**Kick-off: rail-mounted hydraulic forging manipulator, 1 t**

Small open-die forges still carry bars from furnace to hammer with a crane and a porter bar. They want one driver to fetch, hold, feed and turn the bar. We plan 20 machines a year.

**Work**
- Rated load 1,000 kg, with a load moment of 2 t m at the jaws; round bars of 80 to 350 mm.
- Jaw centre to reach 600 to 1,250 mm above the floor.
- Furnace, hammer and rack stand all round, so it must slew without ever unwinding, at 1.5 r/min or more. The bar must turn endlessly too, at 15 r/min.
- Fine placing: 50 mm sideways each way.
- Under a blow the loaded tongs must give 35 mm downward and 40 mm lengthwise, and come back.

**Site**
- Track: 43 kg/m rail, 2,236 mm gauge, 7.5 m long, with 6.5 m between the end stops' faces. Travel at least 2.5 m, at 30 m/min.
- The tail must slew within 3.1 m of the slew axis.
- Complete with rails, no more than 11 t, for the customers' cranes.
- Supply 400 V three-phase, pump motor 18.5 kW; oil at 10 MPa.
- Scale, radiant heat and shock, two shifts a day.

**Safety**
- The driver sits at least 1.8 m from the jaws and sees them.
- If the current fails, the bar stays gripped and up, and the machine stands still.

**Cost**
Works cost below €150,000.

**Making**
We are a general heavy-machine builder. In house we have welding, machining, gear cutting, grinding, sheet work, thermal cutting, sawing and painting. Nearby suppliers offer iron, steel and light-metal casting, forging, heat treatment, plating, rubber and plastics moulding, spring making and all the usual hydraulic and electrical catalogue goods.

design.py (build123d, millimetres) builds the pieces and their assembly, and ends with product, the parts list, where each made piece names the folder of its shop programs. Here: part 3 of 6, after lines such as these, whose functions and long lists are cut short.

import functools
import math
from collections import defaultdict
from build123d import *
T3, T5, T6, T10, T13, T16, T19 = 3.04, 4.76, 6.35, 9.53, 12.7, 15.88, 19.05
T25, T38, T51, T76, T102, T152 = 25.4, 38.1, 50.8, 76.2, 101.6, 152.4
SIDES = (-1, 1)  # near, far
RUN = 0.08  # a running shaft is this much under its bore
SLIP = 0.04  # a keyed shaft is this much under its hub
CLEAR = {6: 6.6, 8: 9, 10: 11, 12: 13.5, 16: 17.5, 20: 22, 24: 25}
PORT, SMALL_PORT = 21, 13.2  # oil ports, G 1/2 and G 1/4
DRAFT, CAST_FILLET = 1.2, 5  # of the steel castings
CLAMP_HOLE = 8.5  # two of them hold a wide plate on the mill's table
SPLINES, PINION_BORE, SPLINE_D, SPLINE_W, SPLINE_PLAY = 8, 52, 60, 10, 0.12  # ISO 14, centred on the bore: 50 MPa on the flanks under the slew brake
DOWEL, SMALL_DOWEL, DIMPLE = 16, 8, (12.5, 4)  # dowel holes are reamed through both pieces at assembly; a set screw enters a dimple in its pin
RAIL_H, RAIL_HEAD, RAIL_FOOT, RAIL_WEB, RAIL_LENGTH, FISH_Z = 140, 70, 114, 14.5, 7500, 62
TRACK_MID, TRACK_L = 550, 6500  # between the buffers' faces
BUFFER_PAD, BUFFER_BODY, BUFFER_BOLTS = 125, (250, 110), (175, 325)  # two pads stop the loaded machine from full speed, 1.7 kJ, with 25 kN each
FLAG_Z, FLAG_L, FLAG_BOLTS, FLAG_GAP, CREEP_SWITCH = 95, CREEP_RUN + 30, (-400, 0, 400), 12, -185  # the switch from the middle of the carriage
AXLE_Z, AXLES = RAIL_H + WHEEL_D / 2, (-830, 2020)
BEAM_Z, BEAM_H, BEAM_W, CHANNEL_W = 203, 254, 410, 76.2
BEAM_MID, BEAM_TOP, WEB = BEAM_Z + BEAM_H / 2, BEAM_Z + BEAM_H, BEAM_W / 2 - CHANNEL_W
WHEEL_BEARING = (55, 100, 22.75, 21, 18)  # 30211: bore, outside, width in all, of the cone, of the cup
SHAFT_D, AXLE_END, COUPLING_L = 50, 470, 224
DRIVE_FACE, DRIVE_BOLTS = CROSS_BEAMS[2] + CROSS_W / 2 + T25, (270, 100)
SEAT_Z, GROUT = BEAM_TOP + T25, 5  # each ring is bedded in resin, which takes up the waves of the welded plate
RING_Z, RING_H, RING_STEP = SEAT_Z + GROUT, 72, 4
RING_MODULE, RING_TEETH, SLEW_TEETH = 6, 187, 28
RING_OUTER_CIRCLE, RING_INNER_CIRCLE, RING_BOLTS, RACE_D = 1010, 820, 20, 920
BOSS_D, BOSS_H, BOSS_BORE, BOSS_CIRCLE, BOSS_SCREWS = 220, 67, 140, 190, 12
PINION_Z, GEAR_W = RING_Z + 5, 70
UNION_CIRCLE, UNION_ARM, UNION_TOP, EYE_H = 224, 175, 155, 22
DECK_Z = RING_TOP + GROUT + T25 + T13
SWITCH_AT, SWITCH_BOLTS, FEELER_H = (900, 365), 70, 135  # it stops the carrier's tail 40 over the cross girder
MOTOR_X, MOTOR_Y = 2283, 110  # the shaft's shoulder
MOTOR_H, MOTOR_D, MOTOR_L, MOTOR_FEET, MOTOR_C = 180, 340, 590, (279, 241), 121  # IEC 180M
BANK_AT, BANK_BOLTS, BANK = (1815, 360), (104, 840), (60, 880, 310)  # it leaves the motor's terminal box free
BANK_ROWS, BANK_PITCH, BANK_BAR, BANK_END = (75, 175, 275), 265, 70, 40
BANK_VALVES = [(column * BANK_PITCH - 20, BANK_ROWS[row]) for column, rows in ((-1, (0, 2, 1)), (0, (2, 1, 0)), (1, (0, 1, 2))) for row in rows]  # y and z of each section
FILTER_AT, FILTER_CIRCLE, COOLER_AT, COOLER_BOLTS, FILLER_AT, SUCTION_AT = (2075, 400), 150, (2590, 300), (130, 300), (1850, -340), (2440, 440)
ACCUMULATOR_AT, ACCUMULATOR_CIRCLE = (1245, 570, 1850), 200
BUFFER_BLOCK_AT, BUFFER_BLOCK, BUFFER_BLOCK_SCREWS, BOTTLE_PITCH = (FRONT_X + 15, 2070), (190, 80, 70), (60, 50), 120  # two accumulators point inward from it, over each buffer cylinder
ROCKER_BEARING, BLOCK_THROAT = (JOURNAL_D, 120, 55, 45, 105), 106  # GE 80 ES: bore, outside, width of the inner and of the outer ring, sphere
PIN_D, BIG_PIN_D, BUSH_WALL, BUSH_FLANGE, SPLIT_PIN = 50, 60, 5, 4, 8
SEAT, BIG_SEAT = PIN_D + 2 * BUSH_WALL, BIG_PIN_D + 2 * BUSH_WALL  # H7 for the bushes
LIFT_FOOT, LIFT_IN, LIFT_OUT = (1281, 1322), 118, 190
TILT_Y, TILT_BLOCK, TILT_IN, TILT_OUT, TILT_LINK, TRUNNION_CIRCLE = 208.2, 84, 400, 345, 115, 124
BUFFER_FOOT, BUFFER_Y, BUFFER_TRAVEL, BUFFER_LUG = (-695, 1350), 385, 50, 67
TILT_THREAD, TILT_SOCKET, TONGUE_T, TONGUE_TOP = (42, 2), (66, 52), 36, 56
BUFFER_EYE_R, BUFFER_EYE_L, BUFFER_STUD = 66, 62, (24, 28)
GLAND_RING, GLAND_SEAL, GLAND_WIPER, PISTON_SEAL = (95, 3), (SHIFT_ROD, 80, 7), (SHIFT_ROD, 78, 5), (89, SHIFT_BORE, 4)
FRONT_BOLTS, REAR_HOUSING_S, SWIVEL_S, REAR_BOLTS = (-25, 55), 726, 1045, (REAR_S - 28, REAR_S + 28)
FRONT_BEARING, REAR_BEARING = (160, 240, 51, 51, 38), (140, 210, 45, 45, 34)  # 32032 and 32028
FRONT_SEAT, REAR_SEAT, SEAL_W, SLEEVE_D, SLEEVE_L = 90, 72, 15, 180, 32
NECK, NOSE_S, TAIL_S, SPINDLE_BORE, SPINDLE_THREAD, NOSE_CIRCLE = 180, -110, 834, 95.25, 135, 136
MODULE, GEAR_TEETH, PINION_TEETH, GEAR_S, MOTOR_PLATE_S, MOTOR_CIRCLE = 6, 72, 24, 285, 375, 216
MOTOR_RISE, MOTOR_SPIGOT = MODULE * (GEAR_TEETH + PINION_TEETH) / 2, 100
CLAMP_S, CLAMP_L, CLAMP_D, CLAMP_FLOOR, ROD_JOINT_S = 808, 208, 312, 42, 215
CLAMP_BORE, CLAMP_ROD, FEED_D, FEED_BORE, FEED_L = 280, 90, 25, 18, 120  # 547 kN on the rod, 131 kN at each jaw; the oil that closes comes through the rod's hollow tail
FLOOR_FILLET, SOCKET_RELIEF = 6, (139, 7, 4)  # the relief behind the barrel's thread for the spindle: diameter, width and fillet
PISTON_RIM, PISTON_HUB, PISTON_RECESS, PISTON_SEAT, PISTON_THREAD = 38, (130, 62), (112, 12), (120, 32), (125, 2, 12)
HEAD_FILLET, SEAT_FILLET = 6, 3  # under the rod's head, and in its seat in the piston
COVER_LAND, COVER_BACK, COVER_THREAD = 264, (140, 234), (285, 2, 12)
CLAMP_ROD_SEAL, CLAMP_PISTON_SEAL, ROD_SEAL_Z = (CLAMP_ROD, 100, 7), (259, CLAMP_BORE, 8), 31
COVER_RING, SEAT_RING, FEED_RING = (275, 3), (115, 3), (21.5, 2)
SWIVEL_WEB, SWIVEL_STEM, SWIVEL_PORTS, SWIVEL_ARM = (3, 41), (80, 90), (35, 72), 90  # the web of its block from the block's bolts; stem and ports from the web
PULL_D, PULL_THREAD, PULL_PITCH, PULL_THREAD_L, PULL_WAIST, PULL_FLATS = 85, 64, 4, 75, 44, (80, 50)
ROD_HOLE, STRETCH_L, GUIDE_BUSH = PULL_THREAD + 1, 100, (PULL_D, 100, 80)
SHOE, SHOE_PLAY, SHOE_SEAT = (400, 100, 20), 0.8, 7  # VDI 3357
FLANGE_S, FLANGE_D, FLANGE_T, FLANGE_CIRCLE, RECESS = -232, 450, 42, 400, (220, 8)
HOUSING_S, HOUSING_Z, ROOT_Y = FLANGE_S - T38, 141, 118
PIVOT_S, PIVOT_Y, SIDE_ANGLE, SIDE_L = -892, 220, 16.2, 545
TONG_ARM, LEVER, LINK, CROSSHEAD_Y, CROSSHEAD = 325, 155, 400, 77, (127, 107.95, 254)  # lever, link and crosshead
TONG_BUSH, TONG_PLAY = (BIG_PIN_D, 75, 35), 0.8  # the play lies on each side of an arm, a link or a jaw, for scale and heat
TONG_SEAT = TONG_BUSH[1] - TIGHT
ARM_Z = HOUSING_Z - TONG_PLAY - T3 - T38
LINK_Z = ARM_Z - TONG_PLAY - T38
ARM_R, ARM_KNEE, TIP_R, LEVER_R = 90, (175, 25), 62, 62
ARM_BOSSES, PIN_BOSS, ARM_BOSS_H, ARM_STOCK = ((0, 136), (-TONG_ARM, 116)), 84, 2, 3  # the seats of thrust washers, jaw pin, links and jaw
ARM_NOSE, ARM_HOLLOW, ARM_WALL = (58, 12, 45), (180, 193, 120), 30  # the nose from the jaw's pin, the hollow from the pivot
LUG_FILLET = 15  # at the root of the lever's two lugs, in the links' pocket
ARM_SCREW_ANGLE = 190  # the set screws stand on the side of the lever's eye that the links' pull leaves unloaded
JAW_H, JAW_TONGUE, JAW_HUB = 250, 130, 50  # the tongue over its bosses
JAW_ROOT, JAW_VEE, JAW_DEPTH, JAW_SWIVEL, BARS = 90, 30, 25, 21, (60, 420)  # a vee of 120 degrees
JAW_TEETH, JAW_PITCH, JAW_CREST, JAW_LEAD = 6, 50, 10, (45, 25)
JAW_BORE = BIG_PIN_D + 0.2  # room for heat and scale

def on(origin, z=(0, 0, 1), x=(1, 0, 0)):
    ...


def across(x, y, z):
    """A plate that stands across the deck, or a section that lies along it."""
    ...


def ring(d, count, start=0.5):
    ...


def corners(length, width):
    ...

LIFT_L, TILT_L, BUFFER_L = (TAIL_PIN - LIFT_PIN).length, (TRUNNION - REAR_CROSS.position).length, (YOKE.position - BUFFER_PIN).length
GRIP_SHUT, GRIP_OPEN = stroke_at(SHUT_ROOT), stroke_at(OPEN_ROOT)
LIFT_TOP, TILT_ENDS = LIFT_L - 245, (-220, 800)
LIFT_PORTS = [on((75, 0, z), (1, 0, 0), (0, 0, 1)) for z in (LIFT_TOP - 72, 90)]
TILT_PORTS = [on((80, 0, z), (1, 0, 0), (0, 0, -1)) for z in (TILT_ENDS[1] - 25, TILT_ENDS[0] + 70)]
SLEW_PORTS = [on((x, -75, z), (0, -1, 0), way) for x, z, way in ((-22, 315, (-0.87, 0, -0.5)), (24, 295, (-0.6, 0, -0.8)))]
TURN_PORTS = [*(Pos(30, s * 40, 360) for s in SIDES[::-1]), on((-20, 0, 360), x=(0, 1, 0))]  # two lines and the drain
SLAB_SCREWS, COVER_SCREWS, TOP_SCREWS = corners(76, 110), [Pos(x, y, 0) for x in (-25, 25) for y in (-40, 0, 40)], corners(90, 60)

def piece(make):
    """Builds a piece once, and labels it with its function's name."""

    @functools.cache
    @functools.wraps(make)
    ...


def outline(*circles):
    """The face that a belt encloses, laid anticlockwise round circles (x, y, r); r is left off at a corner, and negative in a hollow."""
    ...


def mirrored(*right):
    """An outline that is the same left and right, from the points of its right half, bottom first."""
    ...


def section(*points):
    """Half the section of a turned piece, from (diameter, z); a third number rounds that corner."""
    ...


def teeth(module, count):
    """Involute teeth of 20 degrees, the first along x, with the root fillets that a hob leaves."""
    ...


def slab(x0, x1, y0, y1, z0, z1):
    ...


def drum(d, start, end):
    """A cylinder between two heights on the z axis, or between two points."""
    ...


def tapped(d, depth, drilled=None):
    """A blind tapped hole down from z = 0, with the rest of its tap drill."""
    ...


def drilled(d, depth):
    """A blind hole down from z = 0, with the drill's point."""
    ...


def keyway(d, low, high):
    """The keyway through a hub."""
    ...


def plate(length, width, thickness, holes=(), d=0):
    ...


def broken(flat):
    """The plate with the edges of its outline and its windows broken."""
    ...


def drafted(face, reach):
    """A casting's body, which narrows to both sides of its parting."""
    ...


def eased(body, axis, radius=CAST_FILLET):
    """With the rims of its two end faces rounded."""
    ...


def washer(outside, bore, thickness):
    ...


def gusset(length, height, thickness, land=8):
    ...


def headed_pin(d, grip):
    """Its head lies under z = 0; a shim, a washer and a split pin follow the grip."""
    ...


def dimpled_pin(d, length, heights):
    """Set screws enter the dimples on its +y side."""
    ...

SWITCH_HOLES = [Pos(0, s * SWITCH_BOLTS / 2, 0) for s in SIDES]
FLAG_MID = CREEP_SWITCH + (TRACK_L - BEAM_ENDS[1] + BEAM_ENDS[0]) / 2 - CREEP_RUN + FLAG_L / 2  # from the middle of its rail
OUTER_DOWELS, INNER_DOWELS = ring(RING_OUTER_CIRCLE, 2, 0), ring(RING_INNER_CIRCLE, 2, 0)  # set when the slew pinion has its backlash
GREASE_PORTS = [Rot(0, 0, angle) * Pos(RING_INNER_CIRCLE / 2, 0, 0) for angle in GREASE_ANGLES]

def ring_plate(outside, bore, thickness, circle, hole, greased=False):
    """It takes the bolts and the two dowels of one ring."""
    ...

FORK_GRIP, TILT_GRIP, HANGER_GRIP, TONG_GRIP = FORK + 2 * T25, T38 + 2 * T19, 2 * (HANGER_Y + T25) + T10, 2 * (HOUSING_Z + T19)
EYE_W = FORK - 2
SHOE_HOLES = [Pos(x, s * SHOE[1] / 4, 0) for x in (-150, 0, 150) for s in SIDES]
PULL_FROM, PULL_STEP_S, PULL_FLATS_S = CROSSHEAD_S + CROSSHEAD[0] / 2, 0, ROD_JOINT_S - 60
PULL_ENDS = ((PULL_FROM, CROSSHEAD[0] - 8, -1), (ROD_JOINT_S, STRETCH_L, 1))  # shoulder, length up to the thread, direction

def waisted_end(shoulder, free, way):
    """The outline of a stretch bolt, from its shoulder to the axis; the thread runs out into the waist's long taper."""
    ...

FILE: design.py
@piece
def make_pull_rod():
    """Both ends are drawn against their shoulders with 550 kN, so that a grip swings their threads by only 36 MPa."""
    shank, (flats, length) = PULL_D - RUN, PULL_FLATS
    middle = [(shank - 2, PULL_FROM), (shank, PULL_FROM + 2), (shank, PULL_STEP_S), (CLAMP_ROD, PULL_STEP_S + 15), (CLAMP_ROD, ROD_JOINT_S - 0.5), (CLAMP_ROD - 1, ROD_JOINT_S)]
    with BuildPart() as rod:
        revolve(section(*waisted_end(*PULL_ENDS[0])[::-1], *middle, *waisted_end(*PULL_ENDS[1])), Axis.Z)
        with Locations(*[Pos(0, 0, PULL_FLATS_S) * at for at in ring(flats, 2, 0)]):
            Box(CLAMP_ROD, CLAMP_ROD, length, align=(Align.MIN, Align.CENTER, Align.CENTER), mode=Mode.SUBTRACT)
    return rod.part


CLAMP_PISTON, SWIVEL_FACE = CLAMP_FLOOR - GRIP_OPEN, SWIVEL_S + SWIVEL_WEB[1] - CLAMP_S  # the piston's front face, as it stands
COVER_FACE = CLAMP_PISTON + PISTON_RIM + GRIP_SHUT  # empty tongs shut until the piston's rim meets the cover's, right beside its thread; the hub stays clear
SPINDLE_END, COVER_RING_Z, SEAT_RING_Z, FEED_END = TAIL_S - CLAMP_S, COVER_FACE + 5, PISTON_SEAT[1] + 9, PISTON_HUB[1] + FEED_L
SOCKET_THREAD_L, PISTON_THREAD_Z = SPINDLE_END - SOCKET_RELIEF[1], PISTON_HUB[1] - PISTON_THREAD[2]
COVER_DISH = [(COVER_LAND, COVER_FACE), (PISTON_HUB[0] + 2, CLAMP_PISTON + PISTON_HUB[1] + GRIP_SHUT + 2)]
ROD_NOSE = ROD_JOINT_S - CLAMP_S - CLAMP_PISTON
ROD_SOCKET = [(d, ROD_NOSE + z) for d, z in ((ROD_HOLE, 0), (ROD_HOLE, STRETCH_L), (PULL_THREAD, STRETCH_L), (PULL_THREAD, STRETCH_L + PULL_THREAD_L + 8))]
ROD_FLATS_Z, FEED_RING_Z = ROD_SOCKET[-1][1] + 60, FEED_END - 7


def ring_groove(d, z, cord):
    """The corners of an O-ring's groove in a spigot for the bore d, in rising z; the ring is squeezed by a fifth."""
    return [(size, z + s * cord / 1.5) for size, s in ((d - RUN, -1), (d - 1.6 * cord, -1), (d - 1.6 * cord, 1), (d - RUN, 1))]


@piece
def make_clamp_barrel():
    (thread, pitch, length), (_, groove, width), neck = COVER_THREAD, CLAMP_ROD_SEAL, CLAMP_ROD + 0.2
    core, root, (relief, _, radius) = thread - 1.08 * pitch, CLAMP_L - length, SOCKET_RELIEF
    outside = [(198, 0), (200, 1), (200, 12), (CLAMP_D + 4, 12), (CLAMP_D + 6, 13), (CLAMP_D + 6, 36), (CLAMP_D, 36), (CLAMP_D, CLAMP_L - 0.5), (CLAMP_D - 1, CLAMP_L)]
    bore = [(thread, CLAMP_L), (thread, root), (core, root), (core, root - 3), (CLAMP_BORE, root - 5), (CLAMP_BORE, CLAMP_FLOOR, FLOOR_FILLET)]
    throat = [(neck, CLAMP_FLOOR), (neck, ROD_SEAL_Z + width + 0.4), (groove, ROD_SEAL_Z + width + 0.4), (groove, ROD_SEAL_Z), (neck, ROD_SEAL_Z), (neck, SPINDLE_END)]
    socket = [(relief, SPINDLE_END, radius), (relief, SOCKET_THREAD_L), (SPINDLE_THREAD, SOCKET_THREAD_L), (SPINDLE_THREAD, 0)]
    with BuildPart() as case:  # 93 MPa round its wall; the grip presses it onto the spindle's end
        revolve(section(*outside, *bore, *throat, *socket), Axis.Z)
        add([Pos(0, 0, 24) * at * Rot(0, 90, 0) * drilled(9, 8) for at in ring(CLAMP_D + 6, 2, 0.5)], mode=Mode.SUBTRACT)  # for a hook spanner
    return case.part

@piece
def make_clamp_cover():
    (thread, _, length), (stem, reach), floor = COVER_THREAD, SWIVEL_STEM, COVER_DISH[1][1]
    root, end, (opening, closing) = CLAMP_L - length, SWIVEL_FACE + reach, (SWIVEL_FACE + z for z in SWIVEL_PORTS)
    spigot = [(CLAMP_BORE - 1, COVER_FACE), (CLAMP_BORE - RUN, COVER_FACE + 0.5), *ring_groove(CLAMP_BORE, COVER_RING_Z, COVER_RING[1]), (CLAMP_BORE - RUN, root)]
    rim = [(thread - 3, root), (thread, root + 1.5), (thread, CLAMP_L - 3), (thread - 3, CLAMP_L - 3), (thread - 3, CLAMP_L), (CLAMP_D - 12, CLAMP_L), (CLAMP_D - 12, CLAMP_L + 3)]
    with BuildPart() as cover:  # 130 MPa under the 3 MPa at which the opening line is relieved; the swivel rides on its stem
        revolve(section((0, floor), *COVER_DISH[::-1], *spigot, *rim, COVER_BACK, (stem, COVER_BACK[1], 3), (stem, end - 4), (stem - 3, end), (0, end)), Axis.Z)
        ways = [on((0, 0, floor), (0, 0, -1)) * drilled(FEED_D, closing - floor + 2), on((0, stem / 2, closing - 6), (0, 1, 0)) * drum(14, -stem / 2, 0)]
        for at in (Rot(0, 0, 0), Rot(0, 0, 180)):
            ways += [at * drum(12.5, (26, 0, floor), (26, 0, opening)), at * across(stem / 2, 0, opening) * drilled(14, 21)]
        add(ways, mode=Mode.SUBTRACT)
    return cover.part


@piece
def make_clamp_piston():
    rim, middle, half, (recess, depth), (seat, floor), (thread, pitch, _) = CLAMP_BORE - 0.4, PISTON_RIM / 2, CLAMP_PISTON_SEAL[2] / 2 + 0.1, PISTON_RECESS, PISTON_SEAT, PISTON_THREAD
    groove = [(rim, middle - half), (CLAMP_PISTON_SEAL[0], middle - half), (CLAMP_PISTON_SEAL[0], middle + half), (rim, middle + half)]
    core, root, neck = thread - 1.08 * pitch, PISTON_THREAD_Z, CLAMP_ROD + 1
    back = [(rim, PISTON_RIM - 2), (rim - 4, PISTON_RIM), (COVER_LAND - 4, PISTON_RIM), PISTON_HUB]
    socket = [(thread, PISTON_HUB[1]), (thread, root), (core, root), (core, root - 3), (seat, root - 5), (seat, floor, SEAT_FILLET)]
    hub = [(neck + 2 * HEAD_FILLET, floor), (neck, floor - HEAD_FILLET), (neck, depth), (recess, depth), (recess, 0)]
    with BuildPart() as piston:  # 220 MPa at its hub; it stops on the land round its recess, so that the oil finds its face
        revolve(section((recess + 30, 0), (recess + 32, 1), (rim - 8, 1), (rim, FLOOR_FILLET), *groove, *back, *socket, *hub), Axis.Z)
        add([on(at.position + (0, 0, 1), (0, 0, -1)) * drilled(9, 8) for at in ring(220, 2, 0)], mode=Mode.SUBTRACT)  # for a pin spanner
    return piston.part


@piece
def make_piston_rod():
    """Measured from the piston's front face. The piston goes on over its nose, so that the grip hangs on its head."""
    shank, (seat, shoulder), thread, root, back = CLAMP_ROD - RUN, PISTON_SEAT, PISTON_THREAD[0], PISTON_THREAD_Z, PISTON_HUB[1]
    head = [(shank, shoulder, HEAD_FILLET), (seat - RUN - 2 * SEAT_FILLET, shoulder), (seat - RUN, shoulder + SEAT_FILLET), *ring_groove(seat, SEAT_RING_Z, SEAT_RING[1]), (seat - RUN, root)]
    rim = [(thread - 3, root), (thread, root + 1.5), (thread, back - 1), (thread - 2, back)]
    tail = [(FEED_D - RUN, back), *ring_groove(FEED_D, FEED_RING_Z, FEED_RING[1]), (FEED_D - RUN, FEED_END - 2), (FEED_D - 2, FEED_END), (0, FEED_END)]
    with BuildPart() as rod:  # its thread only opens the tongs, and is locked with compound
        revolve(section((0, ROD_SOCKET[-1][1]), *ROD_SOCKET[::-1], (shank - 2, ROD_NOSE), (shank, ROD_NOSE + 4), *head, *rim, *tail), Axis.Z)
        add([Pos(0, 0, FEED_END) * drilled(FEED_BORE, FEED_END - 4.5), *[Rot(0, 0, angle) * across(0, 0, 6) * drum(7.5, -shank, shank) for angle in (0, 90)]], mode=Mode.SUBTRACT)
        with Locations(*[Pos(0, 0, ROD_FLATS_Z) * at for at in ring(PULL_FLATS[0], 2, 0)]):
            Box(CLAMP_ROD, CLAMP_ROD, PULL_FLATS[1], align=(Align.MIN, Align.CENTER, Align.CENTER), mode=Mode.SUBTRACT)
    return rod.part


# Tongs


FLANGE_BORE, SPIGOT_H = NOSE_CIRCLE + 36, RECESS[1] - 1
FLANGE_CLAMPS = [(x * 69, y * 69) for x in SIDES for y in SIDES]


@piece
def make_tong_flange():
    spigot, top = RECESS[0] - RUN, T38 + SPIGOT_H
    with BuildPart() as flange:
        revolve(section((FLANGE_BORE, 0), (FLANGE_D - 4, 0), (FLANGE_D, 2), (FLANGE_D, T38 - 2), (FLANGE_D - 4, T38), (spigot, T38), (spigot, top - 1), (spigot - 2, top), (FLANGE_BORE, top)), Axis.Z)
        with Locations(*ring(FLANGE_CIRCLE, 8)):
            Hole(CLEAR[24] / 2)
        with Locations(*FLANGE_CLAMPS):
            Hole(CLAMP_HOLE / 2)
    return flange.part


CHEEK_CLAMPS = [(-680, s * 110) for s in SIDES]


@piece
def make_tong_cheek():
    with BuildPart() as cheek:
        extrude(outline((HOUSING_S, -ROOT_Y - 14), (HOUSING_S, ROOT_Y + 14), (PIVOT_S, PIVOT_Y, 97), (PIVOT_S, -PIVOT_Y, 97)), T19)
        with Locations(*[(PIVOT_S, s * PIVOT_Y) for s in SIDES]):
            Hole(BIG_PIN_D / 2)
        with Locations(*CHEEK_CLAMPS):
            Hole(CLAMP_HOLE / 2)
    return broken(cheek.part)


@piece
def make_tong_side():
    with BuildPart() as wall:
        with BuildSketch():
            Rectangle(SIDE_L, 2 * HOUSING_Z, align=(Align.MIN, Align.CENTER))
            with Locations((SIDE_L / 2, 0)):
                RectangleRounded(315, 143, 6, mode=Mode.SUBTRACT)
        extrude(amount=T16)
    return wall.part


@piece
def make_cheek_gusset():
    return gusset(105, 58, T16, 6)


@piece
def make_side_gusset():
    slope = math.tan(math.radians(SIDE_ANGLE))
    with BuildPart() as rib:
        extrude(outline((0, 0), (100, 100 * slope), (100, 100 * slope + 6), (6, 98), (0, 98)), T16)
    return rib.part


ARM_GRIP = 2 * (ARM_Z + T38)  # the pins of levers and crosshead are as long, so that the cheeks shut them in
JAW_REACH = (JAW_TEETH - 1) * JAW_PITCH / 2 + JAW_CREST / 2
JAW_HEEL, HEEL_SLOPE = Vector(JAW_REACH + 10, 5 - JAW_ROOT), 35
HEEL_R = JAW_HEEL.rotate(Axis.Z, -HEEL_SLOPE).X  # from the pin to the jaw's rear face, which lies on the floor of the arm's pocket at one end of the swivel
BACK_R, HOOD_L = JAW_HUB + 3, 30  # and to its back, which lies on the arm's hood at the other
LEVER_EYE = Pos(0, -LEVER, 0) * Rot(0, 0, ARM_SCREW_ANGLE - 90)
ARM_SCREWS = [LEVER_EYE * on((0, 0, s * (ARM_Z + T38 / 2)), (0, 1, 0)) for s in SIDES]
JAW_CAP, JAW_CAP_BOLTS = (112, 8), ring(90, 2, 0)
ARM_CLAMPS = [(-25, -92), (25, -92), (-180, -38)]


def corner(first, second):
    """Where two straight faces meet, each given by the angle of its normal and its distance from the origin."""
    (a, p), (b, q) = ((math.radians(angle), distance) for angle, distance in (first, second))
    return (p * math.sin(b) - q * math.sin(a)) / math.sin(b - a), (q * math.cos(a) - p * math.cos(b)) / math.sin(b - a)


def arm_boss(d, stock):
    return Solid.make_cone(d / 2, d / 2 - ARM_BOSS_H - stock, ARM_BOSS_H + stock)


def arm_casting(stock=0):
    """It is parted across z; the stock lies on its bosses."""
    nose, hollow = (-TONG_ARM - ARM_NOSE[0], *ARM_NOSE[1:]), tuple(-v for v in ARM_HOLLOW)
    face = ARM_GRIP / 2 - ARM_BOSS_H
    with BuildPart() as arm:
        add(drafted(outline((0, 0, ARM_R), (-ARM_KNEE[0], ARM_KNEE[1] - 110, ARM_R + 110), nose, (-TONG_ARM, 0, TIP_R), hollow, (0, -LEVER, LEVER_R)), face))
        add([on((x, 0, s * face), (0, 0, s)) * arm_boss(d, stock) for x, d in ARM_BOSSES for s in SIDES])
    return arm.part


def arm_pockets(stock=0):
    """The cored rooms for the links and for the jaw's tongue; they run on past the arm as the cores' prints. Each has two bosses round its pin."""
    room, floor, r, wide, past = ARM_R - ARM_WALL, HEEL_SLOPE + JAW_SWIVEL, 12, LUG_FILLET + 5, 110
    links = outline((room - 40, room - 50, 40), (-70, room - 50, 45), (-115 + wide, -LEVER - past, wide), (past, -LEVER - past, wide), (past, -50 - wide, wide), (room + 8, -42, -8))
    jaw = outline((*corner((90, BACK_R - r), (floor, HEEL_R - r)), r), (8 - HOOD_L, BACK_R + 8, -8), (-HOOD_L - r, past, r), (-past - 40, past, r), (-past - 40, -past - 30, r), (175 - r, -past - 30, r), (*corner((0, 175 - r), (floor, HEEL_R - r)), r))
    pocket = lambda plan, y, half, radius: eased(drafted(plan, half + ARM_BOSS_H), Axis.Z, radius) - [on((0, y, s * (half + ARM_BOSS_H)), (0, 0, -s)) * arm_boss(PIN_BOSS, stock) for s in SIDES]
    return [pocket(links, -LEVER, ARM_Z, LUG_FILLET), Pos(-TONG_ARM, 0, 0) * pocket(jaw, 0, JAW_TONGUE / 2 + TONG_PLAY, CAST_FILLET)]


@piece
def make_tong_arm():
    with BuildPart() as arm:
        add(arm_casting())
        add(arm_pockets(), mode=Mode.SUBTRACT)
        Hole(TONG_SEAT / 2)
        with Locations((-TONG_ARM, 0), (0, -LEVER)):
            Hole(BIG_PIN_D / 2)
        with Locations(*ARM_CLAMPS):
            Hole(CLAMP_HOLE / 2)
        add([at * drum(12, 0, LEVER_R + 10) for at in ARM_SCREWS], mode=Mode.SUBTRACT)
        add([on((-TONG_ARM, 0, s * ARM_GRIP / 2), (0, 0, s)) * at * tapped(12, 21) for s in SIDES for at in JAW_CAP_BOLTS], mode=Mode.SUBTRACT)  # in both faces, as the second arm is turned over
    return arm.part


@piece
def make_thrust_washer():
    return washer(130, BIG_PIN_D + 1, T3)  # its gauge is chosen at assembly


def jaw_casting(stock=0):
    """The bar lies along x and comes in from -x, over the lead-in. The tongue is as thick as the arm's pocket allows; the tall nose and the wings reach round the arm's tip."""
    crest, nose, half, tongue, gap = -JAW_ROOT - JAW_DEPTH, -JAW_REACH - JAW_LEAD[0], JAW_H / 2, JAW_TONGUE / 2 - ARM_BOSS_H, TIP_R + 4
    row = [point for k in range(JAW_TEETH) for x in [k * JAW_PITCH - JAW_REACH] for point in ((x, crest), (x + JAW_CREST, crest), (x + (JAW_CREST + JAW_PITCH) / 2, -JAW_ROOT - 8, -12))][:-1]
    heel, back, throat = (HEEL_SLOPE, HEEL_R), 90 + JAW_SWIVEL, -ARM_NOSE[0] - ARM_NOSE[2] - 7
    plan = outline(*row, (JAW_HEEL.X, JAW_HEEL.Y), corner(heel, (90 - JAW_SWIVEL, JAW_HUB)), (0, 0, JAW_HUB), corner((back, BACK_R), (back + 90, 8)), (*corner((back, BACK_R - 55), (180, -nose - 55)), 55), (nose, crest + JAW_LEAD[1]))
    room = outline((throat + 30, 30 - gap, 30), (-30, -gap - 60, -60), (JAW_PITCH, -JAW_ROOT - 9), (JAW_PITCH, -JAW_H), (JAW_H, -JAW_H), (JAW_H, half), (throat, half))
    step = Solid.extrude_taper(-room.translate((0, 0, half + 5)), (0, 0, tongue - half - 5), DRAFT)
    step = step.fillet(CAST_FILLET, step.faces().sort_by(Axis.Z)[0].edges())
    with BuildPart() as jaw:
        add(drafted(plan, half + 1))
        extrude(Plane.ZY * mirrored((half, -JAW_H), (half - 70, -70, 70), (JAW_TONGUE / 2 + 5, gap)), JAW_H, both=True, mode=Mode.INTERSECT)
        extrude(Plane.ZX * mirrored((half - 45, nose + 48, 50), (half + 5, JAW_H)), JAW_H, both=True, mode=Mode.INTERSECT)
        add([step, step.mirror(Plane.XY)], mode=Mode.SUBTRACT)
        add([on((0, 0, s * tongue), (0, 0, s)) * arm_boss(PIN_BOSS, stock) for s in SIDES])
    return jaw.part


@piece
def make_jaw():
    crest, flank = -JAW_ROOT - JAW_DEPTH, 2 * JAW_DEPTH / math.tan(math.radians(JAW_VEE))
    with BuildPart() as jaw:
        add(jaw_casting())
        split(bisect_by=Plane.YZ.offset(0.5 - JAW_REACH - JAW_LEAD[0]))  # where the gate is milled off
        extrude(Plane.YZ * outline((-JAW_ROOT, 0), *[(crest - JAW_DEPTH, -s * flank) for s in SIDES]), JAW_H, both=True, mode=Mode.SUBTRACT)
        Hole(JAW_BORE / 2)
    return jaw.part


@piece
def make_tong_link():
    with BuildPart() as link:
        extrude(outline((0, 0, LEVER_R), (LINK, 0, LEVER_R)), T38)
        with Locations((0, 0), (LINK, 0)):
            Hole(TONG_SEAT / 2)
    return link.part


@piece
def make_link_web():
    return plate(100, 2 * LINK_Z, T13)


CROSSHEAD_SCREWS = [on((0, 0, CROSSHEAD[2] * (1 + s) / 2), (0, 0, s)) for s in SIDES]


@piece
def make_crosshead():
    middle = CROSSHEAD[2] / 2
    with BuildPart() as head:  # sawn along z; the rod passes along x, the pins along y
        Box(*CROSSHEAD, align=(Align.CENTER, Align.CENTER, Align.MIN))
        add([drum(BIG_PIN_D, (0, -middle, middle + s * CROSSHEAD_Y), (0, middle, middle + s * CROSSHEAD_Y)) for s in SIDES], mode=Mode.SUBTRACT)
        add(drum(ROD_HOLE, (-middle, 0, middle), (middle, 0, middle)), mode=Mode.SUBTRACT)
        with Locations(*CROSSHEAD_SCREWS):
            add(drum(12, 0, CROSSHEAD_Y - middle), mode=Mode.SUBTRACT)
    return head.part


@piece
def make_arm_pin():
    return dimpled_pin(BIG_PIN_D, ARM_GRIP, (T38 / 2, ARM_GRIP - T38 / 2))


@piece
def make_crosshead_pin():
    return dimpled_pin(BIG_PIN_D, ARM_GRIP, [ARM_GRIP / 2])


@piece
def make_jaw_pin():
    (cap, thick), shank = JAW_CAP, BIG_PIN_D - RUN
    with BuildPart() as pin:  # its flange is bolted under the arm
        revolve(section((0, -thick), (cap - 3, -thick), (cap, 1.5 - thick), (cap, 0), (shank, 0), (shank, ARM_GRIP - 2), (BIG_PIN_D - 4, ARM_GRIP), (0, ARM_GRIP)), Axis.Z)
        with Locations(*JAW_CAP_BOLTS):
            Hole(CLEAR[12] / 2)
    return pin.part


@piece
def make_pivot_pin():
    return headed_pin(BIG_PIN_D, TONG_GRIP)


# Bought: track, bearings and seals


def web_hole(d, x):
    return drum(d, (x, -RAIL_FOOT, FISH_Z), (x, RAIL_FOOT, FISH_Z))


@piece
def make_rail():
    head, web = RAIL_HEAD / 2, RAIL_WEB / 2
    with BuildPart() as rail:  # its web is drilled on site for the buffers and the flag
        extrude(Plane.YZ * mirrored((RAIL_FOOT / 2, 0), (RAIL_FOOT / 2, 11), (web, 27), (web, RAIL_H - 42), (head, RAIL_H - 32), (head - 10, RAIL_H - 10, 10)), RAIL_LENGTH / 2, both=True)
        add([web_hole(CLEAR[24], s * (TRACK_L / 2 + x)) for s in SIDES for x in BUFFER_BOLTS] + [web_hole(CLEAR[10], FLAG_MID + x) for x in FLAG_BOLTS], mode=Mode.SUBTRACT)
    return rail.part


@piece
def make_rail_buffer():
    back = BUFFER_PAD + BUFFER_BODY[0]
    with BuildPart() as stop:  # its pad faces -x at x = 0; it sits on the rail's head, and its cheeks lie on the web
        extrude(Plane.XZ * outline((BUFFER_PAD, 36), (back, 36), (back, RAIL_H + 30), (BUFFER_PAD + 50, BEAM_MID + 70), (BUFFER_PAD, BEAM_MID + 70)), BUFFER_BODY[1] / 2, both=True)
        add([slab(0, back, -RAIL_HEAD / 2 - 0.5, RAIL_HEAD / 2 + 0.5, RAIL_H - 43, RAIL_H), slab(0, back, -RAIL_WEB / 2, RAIL_WEB / 2, 0, RAIL_H), *[web_hole(CLEAR[24], x) for x in BUFFER_BOLTS]], mode=Mode.SUBTRACT)
        add(drum(BUFFER_PAD, (0, 0, BEAM_MID), (BUFFER_PAD, 0, BEAM_MID)))
    return stop.part


def raceway(size, z):
    return size[1] - 0.36 * (size[1] - size[0]) + 0.22 * (size[1] - size[0]) * z / size[4]


def cup(size, shielded=False):
    """The outer ring of a taper roller bearing, on its back; a sealing disc there keeps the grease in."""
    with BuildPart() as outer:
        revolve(section((raceway(size, 0), 0), (size[1] - 3, 0), (size[1], 1.5), (size[1], size[4]), (raceway(size, size[4]), size[4])), Axis.Z)
        if shielded:
            mouth = raceway(size, 0)
            revolve(section((size[0] + 10, -0.5), (mouth + 6, -0.5), (mouth + 6, 0), (mouth, 0), (mouth, -0.1), (size[0] + 10, -0.1)), Axis.Z)
    return outer.part


def cone(size, shielded=False):
    """The inner ring with the room that its rollers sweep; a sealing disc on its back runs on the cup's face."""
    bore, outside, wide, own, high = size
    rib, edge = bore + 0.4 * (outside - bore), 3 if bore > 100 else 1.5
    with BuildPart() as inner:
        revolve(section((bore, wide - own), (rib - 8, wide - own), (raceway(size, wide - own + 2) - 0.06, wide - own + 2), (raceway(size, high) - 0.06, high), (rib, wide - 2), (rib, wide), (bore + 2 * edge, wide), (bore, wide - edge)), Axis.Z)
        if shielded:
            revolve(section((rib, wide - 0.4), (outside - 4, wide - 0.4), (outside - 4, high + 0.1), (outside - 3, high + 0.1), (outside - 3, wide), (rib, wide)), Axis.Z)
    return inner.part


def lip_seal(shaft, outside, width):
    """The air side lies on z = 0."""
    r = outside - shaft
    with BuildPart() as seal:
        revolve(section((shaft + 0.3 * r, 0), (outside - 1, 0), (outside, 0.5), (outside, width), (outside - 0.25 * r, width), (outside - 0.25 * r, 0.3 * width), (shaft + 0.4 * r, 0.3 * width), (shaft + 0.3 * r, 0.9 * width), (shaft, 0.72 * width)), Axis.Z)
    return seal.part


@piece
def make_wheel_bearing_cup():
    return cup(WHEEL_BEARING)


@piece
def make_wheel_bearing_cone():
    return cone(WHEEL_BEARING, shielded=True)


@piece
def make_front_bearing_cup():
    return cup(FRONT_BEARING, shielded=True)


@piece
def make_front_bearing_cone():
    return cone(FRONT_BEARING)


@piece
def make_rear_bearing_cup():
    return cup(REAR_BEARING, shielded=True)


@piece
def make_rear_bearing_cone():
    return cone(REAR_BEARING)


@piece
def make_rocker_bearing_outer():
    _, outside, _, width, ball = ROCKER_BEARING
    with BuildPart() as outer:
        Cylinder(outside / 2, width)
        chamfer(outer.edges().filter_by(GeomType.CIRCLE), 1)
        Sphere(ball / 2 + 0.04, mode=Mode.SUBTRACT)
    return outer.part


@piece
def make_rocker_bearing_inner():
    bore, _, width, _, ball = ROCKER_BEARING
    with BuildPart() as inner:
        Sphere(ball / 2)
        Cylinder(ball, width, mode=Mode.INTERSECT)
        Hole(bore / 2)
        chamfer(inner.edges().filter_by(GeomType.CIRCLE).sort_by(SortBy.RADIUS)[:2], 1)
    return inner.part


def plugged_bush(bore, outside, length):
    with BuildPart() as sleeve:
        add(washer(outside, bore, length))
        chamfer(sleeve.edges().filter_by(GeomType.CIRCLE), 0.8)
    return sleeve.part


@piece
def make_tong_bush():
    return plugged_bush(*TONG_BUSH)  # 66 MPa in the links, 73 at the pivots


@piece
def make_guide_bush():
    return plugged_bush(*GUIDE_BUSH)


@piece
def make_eye_bush():
    return plugged_bush(PIN_D, SEAT, EYE_W)


def o_ring(bore, cord):
    with BuildPart() as rubber:
        Torus((bore + cord) / 2, cord / 2)
    return rubber.part


def rod_seal(bore, outside, width):
    with BuildPart() as cup_ring:  # its heel stands on z = 0, and its lips spread toward the oil
        revolve(section((bore + 0.4, 0), (outside - 0.4, 0), (outside - 0.4, width / 2), (outside + 0.9, width - 0.7), (outside - 2, width), ((bore + outside) / 2, width / 2), (bore + 2, width), (bore - 0.9, width - 0.7), (bore + 0.4, width / 2)), Axis.Z)
    return cup_ring.part


def piston_band(groove, bore, width):
    crest = bore + 0.32 * width
    with BuildPart() as band:  # before it is squeezed
        revolve(section((groove, -width / 2), (bore - 2, -width / 2), (crest, -0.4), (crest, 0.4), (bore - 2, width / 2), (groove, width / 2), (groove, 1), (groove + 4, 0), (groove, -1)), Axis.Z)
    return band.part


@piece
def make_gland_ring():
    return o_ring(*GLAND_RING)


@piece
def make_cover_ring():
    return o_ring(*COVER_RING)


@piece
def make_seat_ring():
    return o_ring(*SEAT_RING)


@piece
def make_feed_ring():
    return o_ring(*FEED_RING)


@piece
def make_gland_seal():
    return rod_seal(*GLAND_SEAL)


@piece
def make_gland_wiper():
    bore, outside, width = GLAND_WIPER
    case = [(bore + 4, width - 1.5), (outside - 2, width - 1.5), (outside - 2, 0), (outside, 0), (outside, width - 0.5), (outside - 1, width), (bore + 2, width)]
    with BuildPart() as wiper:  # its lip leans out toward z = 0, against the scale
        revolve(section(*case, (bore - 0.9, 2), (bore + 1, 1)), Axis.Z)
    return wiper.part


@piece
def make_clamp_rod_seal():
    return rod_seal(*CLAMP_ROD_SEAL)


@piece
def make_piston_seal():
    return piston_band(*PISTON_SEAL)


@piece
def make_clamp_piston_seal():
    return piston_band(*CLAMP_PISTON_SEAL)


@piece
def make_guide_shoe():
    with BuildPart() as shoe:
        add(plate(*SHOE))
        chamfer(shoe.edges().group_by(Axis.Z)[-1], 3)
        with Locations(*[Pos(0, 0, SHOE[2]) * at for at in SHOE_HOLES]):
            CounterBoreHole(CLEAR[12] / 2, 10, SHOE[2] - SHOE_SEAT)
    return shoe.part


@piece
def make_axle_seal():
    return lip_seal(SHAFT_D, 72, 8)


@piece
def make_front_seal():
    return lip_seal(NECK, FRONT_BEARING[1], SEAL_W)


@piece
def make_rear_seal():
    return lip_seal(SLEEVE_D, REAR_BEARING[1], SEAL_W)


def ball_track(play):
    middle = (RING_H + RING_STEP) / 2
    return [(RACE_D + play, middle - 18), (RACE_D + 34 + play, middle - 1), (RACE_D + 34 + play, middle + 1), (RACE_D + play, middle + 18)]


@piece
def make_slewing_ring_outer():
    with BuildPart() as outer:
        extrude(teeth(RING_MODULE, RING_TEETH), RING_H)
        revolve(section((0, 0), (RACE_D, 0), *ball_track(0), (RACE_D, RING_H), (0, RING_H)), Axis.Z, mode=Mode.SUBTRACT)
        with Locations(*ring(RING_OUTER_CIRCLE, RING_BOLTS)):
            Hole(CLEAR[20] / 2)
        with Locations(*OUTER_DOWELS):
            Hole(DOWEL / 2)
    return outer.part


@piece
def make_slewing_ring_inner():
    top, bore = RING_H + RING_STEP, RING_INNER_CIRCLE - 56
    with BuildPart() as inner:
        revolve(section((bore, RING_STEP), (RACE_D - 0.1, RING_STEP), *ball_track(-0.1), (RACE_D - 0.1, top), (bore, top)), Axis.Z)
        with Locations(*ring(RING_INNER_CIRCLE, RING_BOLTS)):
            add(drum(20, top, top - 45), mode=Mode.SUBTRACT)
        with Locations(*INNER_DOWELS):
            Hole(DOWEL / 2)
        with Locations(*GREASE_PORTS):
            add(drum(10, top, top - 12), mode=Mode.SUBTRACT)
    return inner.part


@piece
def make_seat_grout():
    return ring_plate(RING_OUTER_CIRCLE + 90, RACE_D + 4, GROUT, RING_OUTER_CIRCLE, CLEAR[20])


@piece
def make_pad_grout():
    return ring_plate(RACE_D - 4, RING_INNER_CIRCLE - 56, GROUT, RING_INNER_CIRCLE, CLEAR[20], greased=True)


# Bought: drives

TRAVEL_FLANGE = DRIVE_FACE - AXLES[1]


@piece
def make_travel_drive_case():
    with BuildPart() as case:
        add([slab(TRAVEL_FLANGE, TRAVEL_FLANGE + 15, -160, 160, -80, 80), slab(TRAVEL_FLANGE, 110, -100, 100, -85, 150), drum(150, (0, -112, 0), (0, 112, 0))])
        add([drum(140, (110, 0, 80), (165, 0, 80)), drum(105, (110, 0, 80), (300, 0, 80)), slab(170, 260, -45, 45, 100, 175)])  # spring brake, orbit motor, and brake valve with the shuttle that lifts the brake
        add([drum(80.1, (0, -112, 0), (0, 112, 0)), drum(140.1, (0, -40.1, 0), (0, 40.1, 0))], mode=Mode.SUBTRACT)
        with Locations(*[across(TRAVEL_FLANGE, 0, 0) * at for at in corners(*DRIVE_BOLTS)]):
            add(drum(CLEAR[16], 0, 15), mode=Mode.SUBTRACT)
    return case.part


@piece
def make_travel_drive_output():
    with BuildPart() as sleeve:
        add([drum(80, -120, 120), drum(140, -40, 40)])
        add([drum(SHAFT_D, -120, 120), keyway(SHAFT_D, -120, 120)], mode=Mode.SUBTRACT)
    return sleeve.part


COUPLING_D = 90
COUPLING_SCREWS = [on((0, COUPLING_D / 2, s * (COUPLING_L / 2 - 20)), (0, 1, 0)) for s in SIDES]


@piece
def make_coupling():
    half = [(SHAFT_D, COUPLING_L / 2 - 1), (SHAFT_D + 2, COUPLING_L / 2), (COUPLING_D - 4, COUPLING_L / 2), (COUPLING_D, COUPLING_L / 2 - 2), (COUPLING_D, 70), (130, 70), (130, 18), (174, 18)]
    with BuildPart() as sleeve:  # two crowned hubs in a toothed sleeve take up the offset of the welded bracket
        revolve(section(*half, *[(d, -z) for d, z in half[::-1]]), Axis.Z)
        with Locations(*ring(152, 6)):
            add(drum(16, -26, 26))
        add(keyway(SHAFT_D, -COUPLING_L / 2, COUPLING_L / 2), mode=Mode.SUBTRACT)
        with Locations(*COUPLING_SCREWS):
            add(drum(12, 0, -COUPLING_D / 2), mode=Mode.SUBTRACT)
    return sleeve.part


def motor_shaft(shoulder, inside):
    """A splined shaft; its pinion lies from z = 0 up to the shoulder."""
    core, half = PINION_BORE - SLIP, (SPLINE_W - SPLINE_PLAY) / 2
    with BuildPart() as shaft:
        with PolarLocations(0, SPLINES):
            add(slab(0, SPLINE_D, -half, half, 3, GEAR_W))
        add(drum(SPLINE_D, 0, GEAR_W), mode=Mode.INTERSECT)
        revolve(section((0, 1), (core - 3, 1), (core, 2.5), (core, GEAR_W), (80, GEAR_W), (80, GEAR_W + shoulder), (inside, GEAR_W + shoulder), (inside, GEAR_W + shoulder + 80), (0, GEAR_W + shoulder + 80)), Axis.Z)
        add(drum(16, 0, 36), mode=Mode.SUBTRACT)
    return shaft.part


def port_holes(ports):
    return [at * drum(PORT, 0, -14) for at in ports]


@piece
def make_slew_drive_case():
    room = PINION_Z + GEAR_W + 140 - DECK_Z - BOSS_H
    with BuildPart() as case:
        revolve(section((0, -100), (BOSS_BORE - 3, -100), (BOSS_BORE - 0.06, -98), (BOSS_BORE - 0.06, 0), (215, 0), (215, 14), (160, 14), (160, 100), (152, 104), (152, 205), (160, 205), (160, 225), (116, 228), (116, 335), (134, 338), (134, 356), (0, 356)), Axis.Z)
        add(slab(-50, 52, -75, 0, 262, 345))  # port block
        with Locations(*ring(104, 7)):
            add(drum(17, 356, 365))
        with Locations(*ring(BOSS_CIRCLE, BOSS_SCREWS)):
            add(drum(CLEAR[12], 0, 14), mode=Mode.SUBTRACT)
        add([drum(80.1, -100, room), drum(120.1, room - 0.1, room + 80.1), *port_holes(SLEW_PORTS)], mode=Mode.SUBTRACT)
    return case.part


@piece
def make_slew_drive_shaft():
    return motor_shaft(140, 120)


@piece
def make_rotation_motor_case():
    room = GEAR_S + GEAR_W + 140 - MOTOR_PLATE_S - T19
    with BuildPart() as case:
        revolve(section((0, -17), (MOTOR_SPIGOT - 2, -17), (MOTOR_SPIGOT - 0.06, -16), (MOTOR_SPIGOT - 0.06, 0), (250, 0), (250, 16), (180, 16), (180, 90), (250, 120), (250, 300), (244, 303), (250, 306), (250, 335), (170, 352), (150, 360), (0, 360)), Axis.Z)
        with Locations(*ring(MOTOR_CIRCLE, 6, 0)):
            add(drum(CLEAR[12], 0, 16), mode=Mode.SUBTRACT)
        add([drum(80.1, -17, room), drum(200.1, room - 0.1, room + 80.1), *port_holes(TURN_PORTS)], mode=Mode.SUBTRACT)
    return case.part


@piece
def make_rotation_motor_shaft():
    return motor_shaft(140, 200)


def eye(d, r, at, neck):
    """A cylinder's eye at the given height, with its neck toward the other."""
    with BuildPart() as end:
        extrude(Plane.XZ * outline((0, at, r), *[(s * 0.75 * r, neck) for s in (SIDES[::-1] if neck > at else SIDES)]), EYE_W / 2, both=True)
        add(drum(d, (0, -EYE_W, at), (0, EYE_W, at)), mode=Mode.SUBTRACT)
    return end.part


ROD_D, PISTON_L = 50, 50


def barrel(tube, bore, ends, chamber, rod_end, ports=()):
    with BuildPart() as case:
        add(drum(tube, *ends))
        chamfer(case.edges().filter_by(GeomType.CIRCLE), 2)
        for z in (ends[0] + 28, ends[1] - 28):  # joints of base and gland
            revolve(section((tube - 2, z), (tube, z - 1), (tube, z + 1)), Axis.Z, mode=Mode.SUBTRACT)
        for at in ports:
            add(at * drum(34, 0, -24))
        add([drum(bore, *chamber), drum(ROD_D + 0.1, chamber[0] + 1, rod_end), *port_holes(ports)], mode=Mode.SUBTRACT)
    return case.part


LIFT_PISTON = LIFT_TOP - 70 - LIFT_OUT - PISTON_L


@piece
def make_lift_barrel():
    with BuildPart() as case:
        add([barrel(120, 100, (62, LIFT_TOP), (LIFT_PISTON - LIFT_IN, LIFT_TOP - 70), LIFT_TOP, LIFT_PORTS), eye(PIN_D, 45, 0, 63)])
    return case.part


@piece
def make_lift_rod():
    with BuildPart() as rod:
        add([drum(99.9, LIFT_PISTON, LIFT_PISTON + PISTON_L), drum(ROD_D, LIFT_PISTON, LIFT_L - 122), eye(PIN_D, 45, LIFT_L, LIFT_L - 124)])
    return rod.part


TILT_PISTON = TILT_ENDS[0] + 90 + TILT_OUT

TILT_SHOULDER, TILT_STUD = TILT_LINK + TONGUE_TOP + TILT_SOCKET[1] - TILT_L, TILT_SOCKET[1] - 6


@piece
def make_tilt_barrel():
    with BuildPart() as case:
        add(drum(160, (0, -TILT_BLOCK, 0), (0, TILT_BLOCK, 0)))  # trunnion block
        add(drum(110, -90, 90), mode=Mode.SUBTRACT)
        add(barrel(127, 100, TILT_ENDS, (TILT_PISTON - TILT_OUT, TILT_PISTON + PISTON_L + TILT_IN), TILT_ENDS[0], TILT_PORTS))
        add([drum(BIG_PIN_D, (0, s * (TILT_BLOCK - 26), 0), (0, s * TILT_BLOCK, 0)) for s in SIDES], mode=Mode.SUBTRACT)
    return case.part


@piece
def make_tilt_rod():
    with BuildPart() as rod:
        add([drum(99.9, TILT_PISTON, TILT_PISTON + PISTON_L), drum(ROD_D, TILT_SHOULDER, TILT_PISTON), drum(TILT_THREAD[0], TILT_SHOULDER - TILT_STUD, TILT_SHOULDER)])
    return rod.part


BUFFER_PISTON, BUFFER_SHOULDER = 70 + BUFFER_TRAVEL, BUFFER_L - BUFFER_EYE_L


@piece
def make_buffer_barrel():
    with BuildPart() as case:
        add([barrel(100, 80, (55, 240), (70, BUFFER_PISTON + 30 + BUFFER_TRAVEL), 240), eye(PIN_D, 45, 0, 56)])
        add([slab(47, 85, -20, 20, -22, 85), drum(24, (64, 0, 85), (64, 0, 195)), drum(28, (45, 0, 195), (78, 0, 195))])  # block of the two G 3/4 ports, and pipe to the rod's side
        add([drum(8, (0, s * 44, 226), (0, s * 51, 226)) for s in SIDES], mode=Mode.SUBTRACT)  # for the gland's pin spanner
    return case.part


@piece
def make_buffer_rod():
    with BuildPart() as rod:
        add([drum(79.9, BUFFER_PISTON, BUFFER_PISTON + 30), drum(ROD_D - 0.02, BUFFER_PISTON, BUFFER_SHOULDER), drum(BUFFER_STUD[0], BUFFER_SHOULDER, BUFFER_SHOULDER + BUFFER_STUD[1])])
    return rod.part


def torque_arm(start, reach):
    """It runs along x to an eye with a bonded rubber bush, whose sleeve is bolted down on z = 0: the unit can't turn, but follows its shaft."""
    with BuildPart() as arm:
        add(slab(start, reach, -16, 16, 6, 16))
        with Locations((reach, 0, 0)):
            add([drum(52, 3, EYE_H - 3), drum(22, 0, EYE_H)])
            Hole(CLEAR[12] / 2)
    return arm.part


@piece
def make_oil_swivel():
    with BuildPart() as swivel:
        revolve(section((80.3, 3), (104, 3), (104, 100), (0, 100), (0, 92), (80.3, 92)), Axis.Z)
        add([drum(26, (0, 45, z), (0, 80, z)) for z in SWIVEL_PORTS])  # ports, with the check valve
        add(torque_arm(45, SWIVEL_ARM), rotation=(0, 0, -90))
    return swivel.part


UNION_FOOT = 170  # the slip ring hangs under the seat, so that the carrier clears the top


@piece
def make_union_stem():
    with BuildPart() as stem:
        revolve(section((0, -UNION_FOOT), (110, -UNION_FOOT), (110, 0), (256, 0), (256, 15), (100, 15), (100, 60), (150, 60), (150, 125), (0, 125)), Axis.Z)
        with Locations(*ring(UNION_CIRCLE, 4, 0)):
            add(drum(CLEAR[12], 0, 15), mode=Mode.SUBTRACT)
    return stem.part


@piece
def make_union_sleeve():
    with BuildPart() as sleeve:
        revolve(section((100.1, 30), (176, 30), (176, UNION_TOP), (0, UNION_TOP), (0, 125.1), (150.1, 125.1), (150.1, 59.9), (100.1, 59.9)), Axis.Z)
        with Locations((0, 0, DECK_Z - SEAT_Z)):
            add(torque_arm(78, UNION_ARM))
    return sleeve.part


@piece
def make_limit_switch():
    rod = FEELER_H - 4
    with BuildPart() as switch:  # its feeler lies across the way of the guide frame's far side
        add([plate(44, SWITCH_BOLTS + 24, 8, SWITCH_HOLES, CLEAR[10]), slab(-20, 20, -20, 20, 8, 100), drum(24, (20, 0, 85), (38, 0, 85))])
        add([drum(8, (31, 0, 85), (31, 45, rod - 2)), drum(8, (31, 40, rod), (31, 210, rod))])
    return switch.part


SENSOR_H = BEAM_Z - T16 - FLAG_Z - FLAG_GAP


@piece
def make_travel_switch():
    with BuildPart() as switch:  # it senses through its top
        add([plate(44, SWITCH_BOLTS + 24, 8, SWITCH_HOLES, CLEAR[10]), slab(-20, 20, -20, 20, 8, SENSOR_H), drum(14, (20, 0, 25), (34, 0, 25))])
    return switch.part


# Bought: power unit, valves and controls

COWL_L = 135


@piece
def make_pump_motor():
    back = COWL_L - MOTOR_L
    with BuildPart() as motor:  # its axis is z, its feet are under -y
        revolve(section((0, back), (0.88 * MOTOR_D, back), (0.88 * MOTOR_D, -80), (0.96 * MOTOR_D, -80), (0.96 * MOTOR_D, -40), (240, -25), (240, -15), (350, -15), (350, 0), (0, 0)), Axis.Z)
        with BuildSketch(Plane.XY.offset(back)):
            with PolarLocations(0.46 * MOTOR_D, 21, -35, 262.5):
                Rectangle(0.08 * MOTOR_D, 6)
        extrude(amount=-80 - back)  # cooling fins
        for s in SIDES:
            x = s * MOTOR_FEET[0] / 2
            add([slab(min(s * 70, x + s * 32), max(s * 70, x + s * 32), -MOTOR_H, 18 - MOTOR_H, -MOTOR_C - MOTOR_FEET[1] - 30, 30 - MOTOR_C), slab(s * 85 - 12, s * 85 + 12, -MOTOR_H, -110, -MOTOR_C - MOTOR_FEET[1] - 30, 30 - MOTOR_C)])
            add([drum(14.5, (x, -MOTOR_H, z), (x, 18 - MOTOR_H, z)) for z in (-MOTOR_C, -MOTOR_C - MOTOR_FEET[1])], mode=Mode.SUBTRACT)
        add([slab(130, 262, -70, 110, -330, -150), slab(262, 270, -74, 114, -334, -146), drum(36, (0, 140, -300), (0, 186, -300))])  # terminal box with its lid, foot of the lifting eye
        add(Solid.make_torus(24, 7, Plane((0, 212, -300))))
        add(slab(150, 172, 30, 90, back + 10, back + 100), rotation=(0, 0, 10))  # rating plate on its boss
    return motor.part


@piece
def make_motor_cowl():
    with BuildPart() as cowl:
        revolve(section((0, 0), (MOTOR_D - 44, 0), (MOTOR_D - 12, 16), (MOTOR_D, 45), (MOTOR_D, COWL_L), (0.86 * MOTOR_D, COWL_L), (0.86 * MOTOR_D, 45), (MOTOR_D - 60, 3), (0, 3)), Axis.Z)
        with BuildSketch():
            with Locations(*[(x, y) for x in range(-120, 121, 24) for y in range(-120, 121, 24) if 30 < math.hypot(x, y) < 126]):
                Rectangle(17, 17)
        extrude(amount=3, mode=Mode.SUBTRACT)  # air grille
        with BuildSketch(Plane.XY.offset(-2)):
            Circle(MOTOR_D / 2 - 24)
            Circle(MOTOR_D / 2 - 33, mode=Mode.SUBTRACT)
            Circle(36)
            with PolarLocations(MOTOR_D / 4, 8, 22.5):
                Rectangle(110, 9)
        extrude(amount=4)  # its rim, hub and spokes
    return cowl.part


@piece
def make_vane_pump():
    with BuildPart() as pump:  # with its bell housing
        revolve(section((0, 0), (350, 0), (350, 15), (280, 15), (200, 180), (220, 180), (220, 200), (150, 200), (150, 400), (0, 400)), Axis.Z)
        add([slab(-90, 90, -70, 70, 290, 370), drum(36, (0, 60, 240), (0, 105, 240))])
        inlet = MOTOR_X - SUCTION_AT[0]
        add([drum(62, (-85, 0, 330), (inlet - 33, 0, 330)), drum(58, (inlet, 0, 330), (inlet, -90, 330))])  # suction elbow
    return pump.part


SPOOL, SPOOL_SCREWS, BANK_STUB = (102, BANK_BAR, 70), corners(54, 46), 35  # ISO 4401-05


def bank_face(y, z):
    return on((-BANK[0] / 2, y, z), (-1, 0, 0), (0, 1, 0))


SPOOL_SEATS = [bank_face(*at) for at in BANK_VALVES]
BANK_PORTS = [[bank_face(y + BANK_PITCH / 2, z + s * 17) for s in SIDES] for y, z in BANK_VALVES]  # A and B, beside each valve
BANK_PORTS[0].append(bank_face((BANK_END - BANK[1]) / 2, 215))  # the shuttle that lifts the slew brake


@piece
def make_valve_bank():
    depth, half, height = BANK[0] / 2, BANK[1] / 2, BANK[2]
    end = half - BANK_END / 2
    with BuildPart() as bank:  # three bar manifolds between two upright end blocks, which join their pressure and tank ways
        add([slab(-depth, depth, -end, end, z - BANK_BAR / 2, z + BANK_BAR / 2) for z in BANK_ROWS])
        with Locations(*[(0, s * end, 0) for s in SIDES]):
            add([slab(-68, 68, -BANK_END / 2, BANK_END / 2, 0, 10), slab(-depth, depth, -BANK_END / 2, BANK_END / 2, 0, height)])
        add([at * drum(27, 0, BANK_STUB) for ports in BANK_PORTS for at in ports])
        with Locations(across(0, -end, height + 18)):  # main relief valve, with its long stem and knob
            add([slab(-18, 18, -18, 18, -depth, depth), drum(16, depth, 105), drum(34, 105, 145)])
        with Locations(across(depth, BANK_VALVES[1][0] + 130, BANK_ROWS[2])):  # the lift's own relief valve, with its sealed cap
            add([drum(30, 0, 35), drum(16, 35, 55)])
        add([drum(14, (0, end, height), (0, end, height + 20)), drum(63, (-15, end, height + 48), (15, end, height + 48))])  # pressure gauge
        with Locations(*corners(*BANK_BOLTS)):
            add(drum(CLEAR[10], 0, 10), mode=Mode.SUBTRACT)
        add([seat * at * drum(6, 0, -13) for seat in SPOOL_SEATS for at in SPOOL_SCREWS], mode=Mode.SUBTRACT)
    return bank.part


@piece
def make_spool_valve():
    length, _, height = SPOOL
    with BuildPart() as body:
        add([valve(*SPOOL, SPOOL_SCREWS, 6), slab(-18, 18, -28, 28, height, height + 1)])  # with its rating plate
        with Locations(*[on((s * length / 2, 0, 32), (s, 0, 0), (0, 0, 1)) for s in SIDES]):
            add([drum(30, 0, 4), drum(52, 4, 50), drum(32, 50, 60), slab(20, 56, -14, 14, 14, 42)])  # solenoid, with its nut and its plug
    return body.part


@piece
def make_return_filter():
    with BuildPart() as case:
        revolve(section((0, -300), (105, -300), (105, 0), (176, 0), (176, 10), (112, 10), (112, 100), (40, 115), (40, 135), (0, 135)), Axis.Z)
        with Locations(*ring(FILTER_CIRCLE, 4)):
            add(drum(CLEAR[10], 0, 10), mode=Mode.SUBTRACT)
    return case.part


@piece
def make_oil_cooler():
    with BuildPart() as cooler:
        add([slab(-80, 80, -170, 170, 0, 10), slab(-40, 40, -135, 135, 10, 290), drum(240, (40, 0, 155), (75, 0, 155))])
        with Locations(*corners(*COOLER_BOLTS)):
            add(drum(CLEAR[10], 0, 10), mode=Mode.SUBTRACT)
    return cooler.part


@piece
def make_filler_breather():
    with BuildPart() as filler:
        revolve(section((0, -11), (PORT, -11), (PORT, 0), (34, 0), (34, 250), (62, 250), (62, 320), (0, 320)), Axis.Z)
    return filler.part


ACCUMULATOR_PORT = across(98, 0, 35)


@piece
def make_accumulator():
    with BuildPart() as shell:
        revolve(section((0, 0), (224, 0), (224, 10), (168, 10), (168, 100, 10), (146, 108), (146, 116), (156, 116), (156, 130), (138, 130), (134, 150, 16), (100, 168), (84, 168), (80, 194, 14), (32, 200), (32, 264), (26, 268), (0, 268)), Axis.Z)  # foot, shell, rim, shoulder, neck, cap of the gas valve
        add(ACCUMULATOR_PORT * drum(30, -30, 0))
        with Locations(*ring(ACCUMULATOR_CIRCLE, 4)):
            add(drum(CLEAR[10], 0, 10), mode=Mode.SUBTRACT)
    return shell.part


BOTTLE_STUB = (26.4, 14)  # G 3/4
BOTTLE_PORTS = [Pos(s * BOTTLE_PITCH / 2, 0, BUFFER_BLOCK[2]) for s in SIDES]


@piece
def make_accumulator_block():
    with BuildPart() as block:  # two ways, each from a hose to an accumulator
        add(valve(*BUFFER_BLOCK, corners(*BUFFER_BLOCK_SCREWS), 10))
        with Locations(*BOTTLE_PORTS):
            add(drum(BOTTLE_STUB[0], 0, -BOTTLE_STUB[1] - 2), mode=Mode.SUBTRACT)
    return block.part


@piece
def make_buffer_accumulator():
    with BuildPart() as shell:
        add([drum(BOTTLE_STUB[0], -BOTTLE_STUB[1], 0), drum(46, 0, 50), drum(24, 245, 295)])
        revolve(Plane.XZ * outline((0, 35), (12, 85, 45), (12, 210, 45), (0, 260)), Axis.Z)
    return shell.part


def valve(length, width, height, screws, d=8):
    with BuildPart() as body:
        Box(length, width, height, align=(Align.CENTER, Align.CENTER, Align.MIN))
        chamfer(body.edges().filter_by(Axis.Z), 4)
        with Locations(*screws):
            Hole(CLEAR[d] / 2)
    return body.part


VALVE_H, COVER_H, TOP_H = 49, 24, 69


@piece
def make_brake_valve():
    with BuildPart() as body:
        add([valve(108, 145, VALVE_H, SLAB_SCREWS), slab(-32, 32, -20, 20, VALVE_H, VALVE_H + 1)])  # with its rating plate
    return body.part


@piece
def make_relief_valve():
    return valve(74, 112, COVER_H, COVER_SCREWS)


@piece
def make_solenoid_valve():
    with BuildPart() as body:
        add([valve(145, 84, TOP_H, TOP_SCREWS), drum(46, (-72, 0, 38), (-120, 0, 38)), drum(20, (-120, 0, 38), (-140, 0, 38)), drum(44, (-140, 0, 38), (-160, 0, 38))])
    return body.part


@piece
def make_test_point():
    with BuildPart() as block:
        add([drum(PORT, -12, 0), slab(-38, 38, -26, 26, 0, 46), drum(32, (0, -30, 23), (0, 30, 23))])
        with BuildSketch(*[Plane((0, s * 30, 23), z_dir=(0, s, 0)) for s in SIDES]):
            RegularPolygon(5, 6, major_radius=False)
        extrude(amount=-5, mode=Mode.SUBTRACT)  # sockets of its plugs
    return block.part


THROTTLE_L = 100


@piece
def make_line_throttle():
    with BuildPart() as throttle:
        revolve(section((0, -12), (PORT, -12), (PORT, 0), (32, 0), (32, 16), (46, 16), (52, 22), (52, 80), (46, 86), (32, 86), (32, THROTTLE_L), (0, THROTTLE_L)), Axis.Z)
        with BuildSketch(Plane.XY, Plane.XY.offset(THROTTLE_L - 12)):
            RegularPolygon(18, 6, major_radius=False)
        extrude(amount=12)
        add(port_holes([Pos(0, 0, THROTTLE_L)]), mode=Mode.SUBTRACT)
    return throttle.part


FITTING_L, ELBOW_H = 115, 48


def nipple():
    with BuildPart() as stub:
        add([drum(PORT, -12, 0), drum(20, 0, 36)])
        with BuildSketch():
            RegularPolygon(13.5, 6, major_radius=False)
        extrude(amount=11)
        with BuildSketch(Plane.XY.offset(15)):
            RegularPolygon(13.5, 6, major_radius=False)
        extrude(amount=18)  # swivel nut
    return stub.part
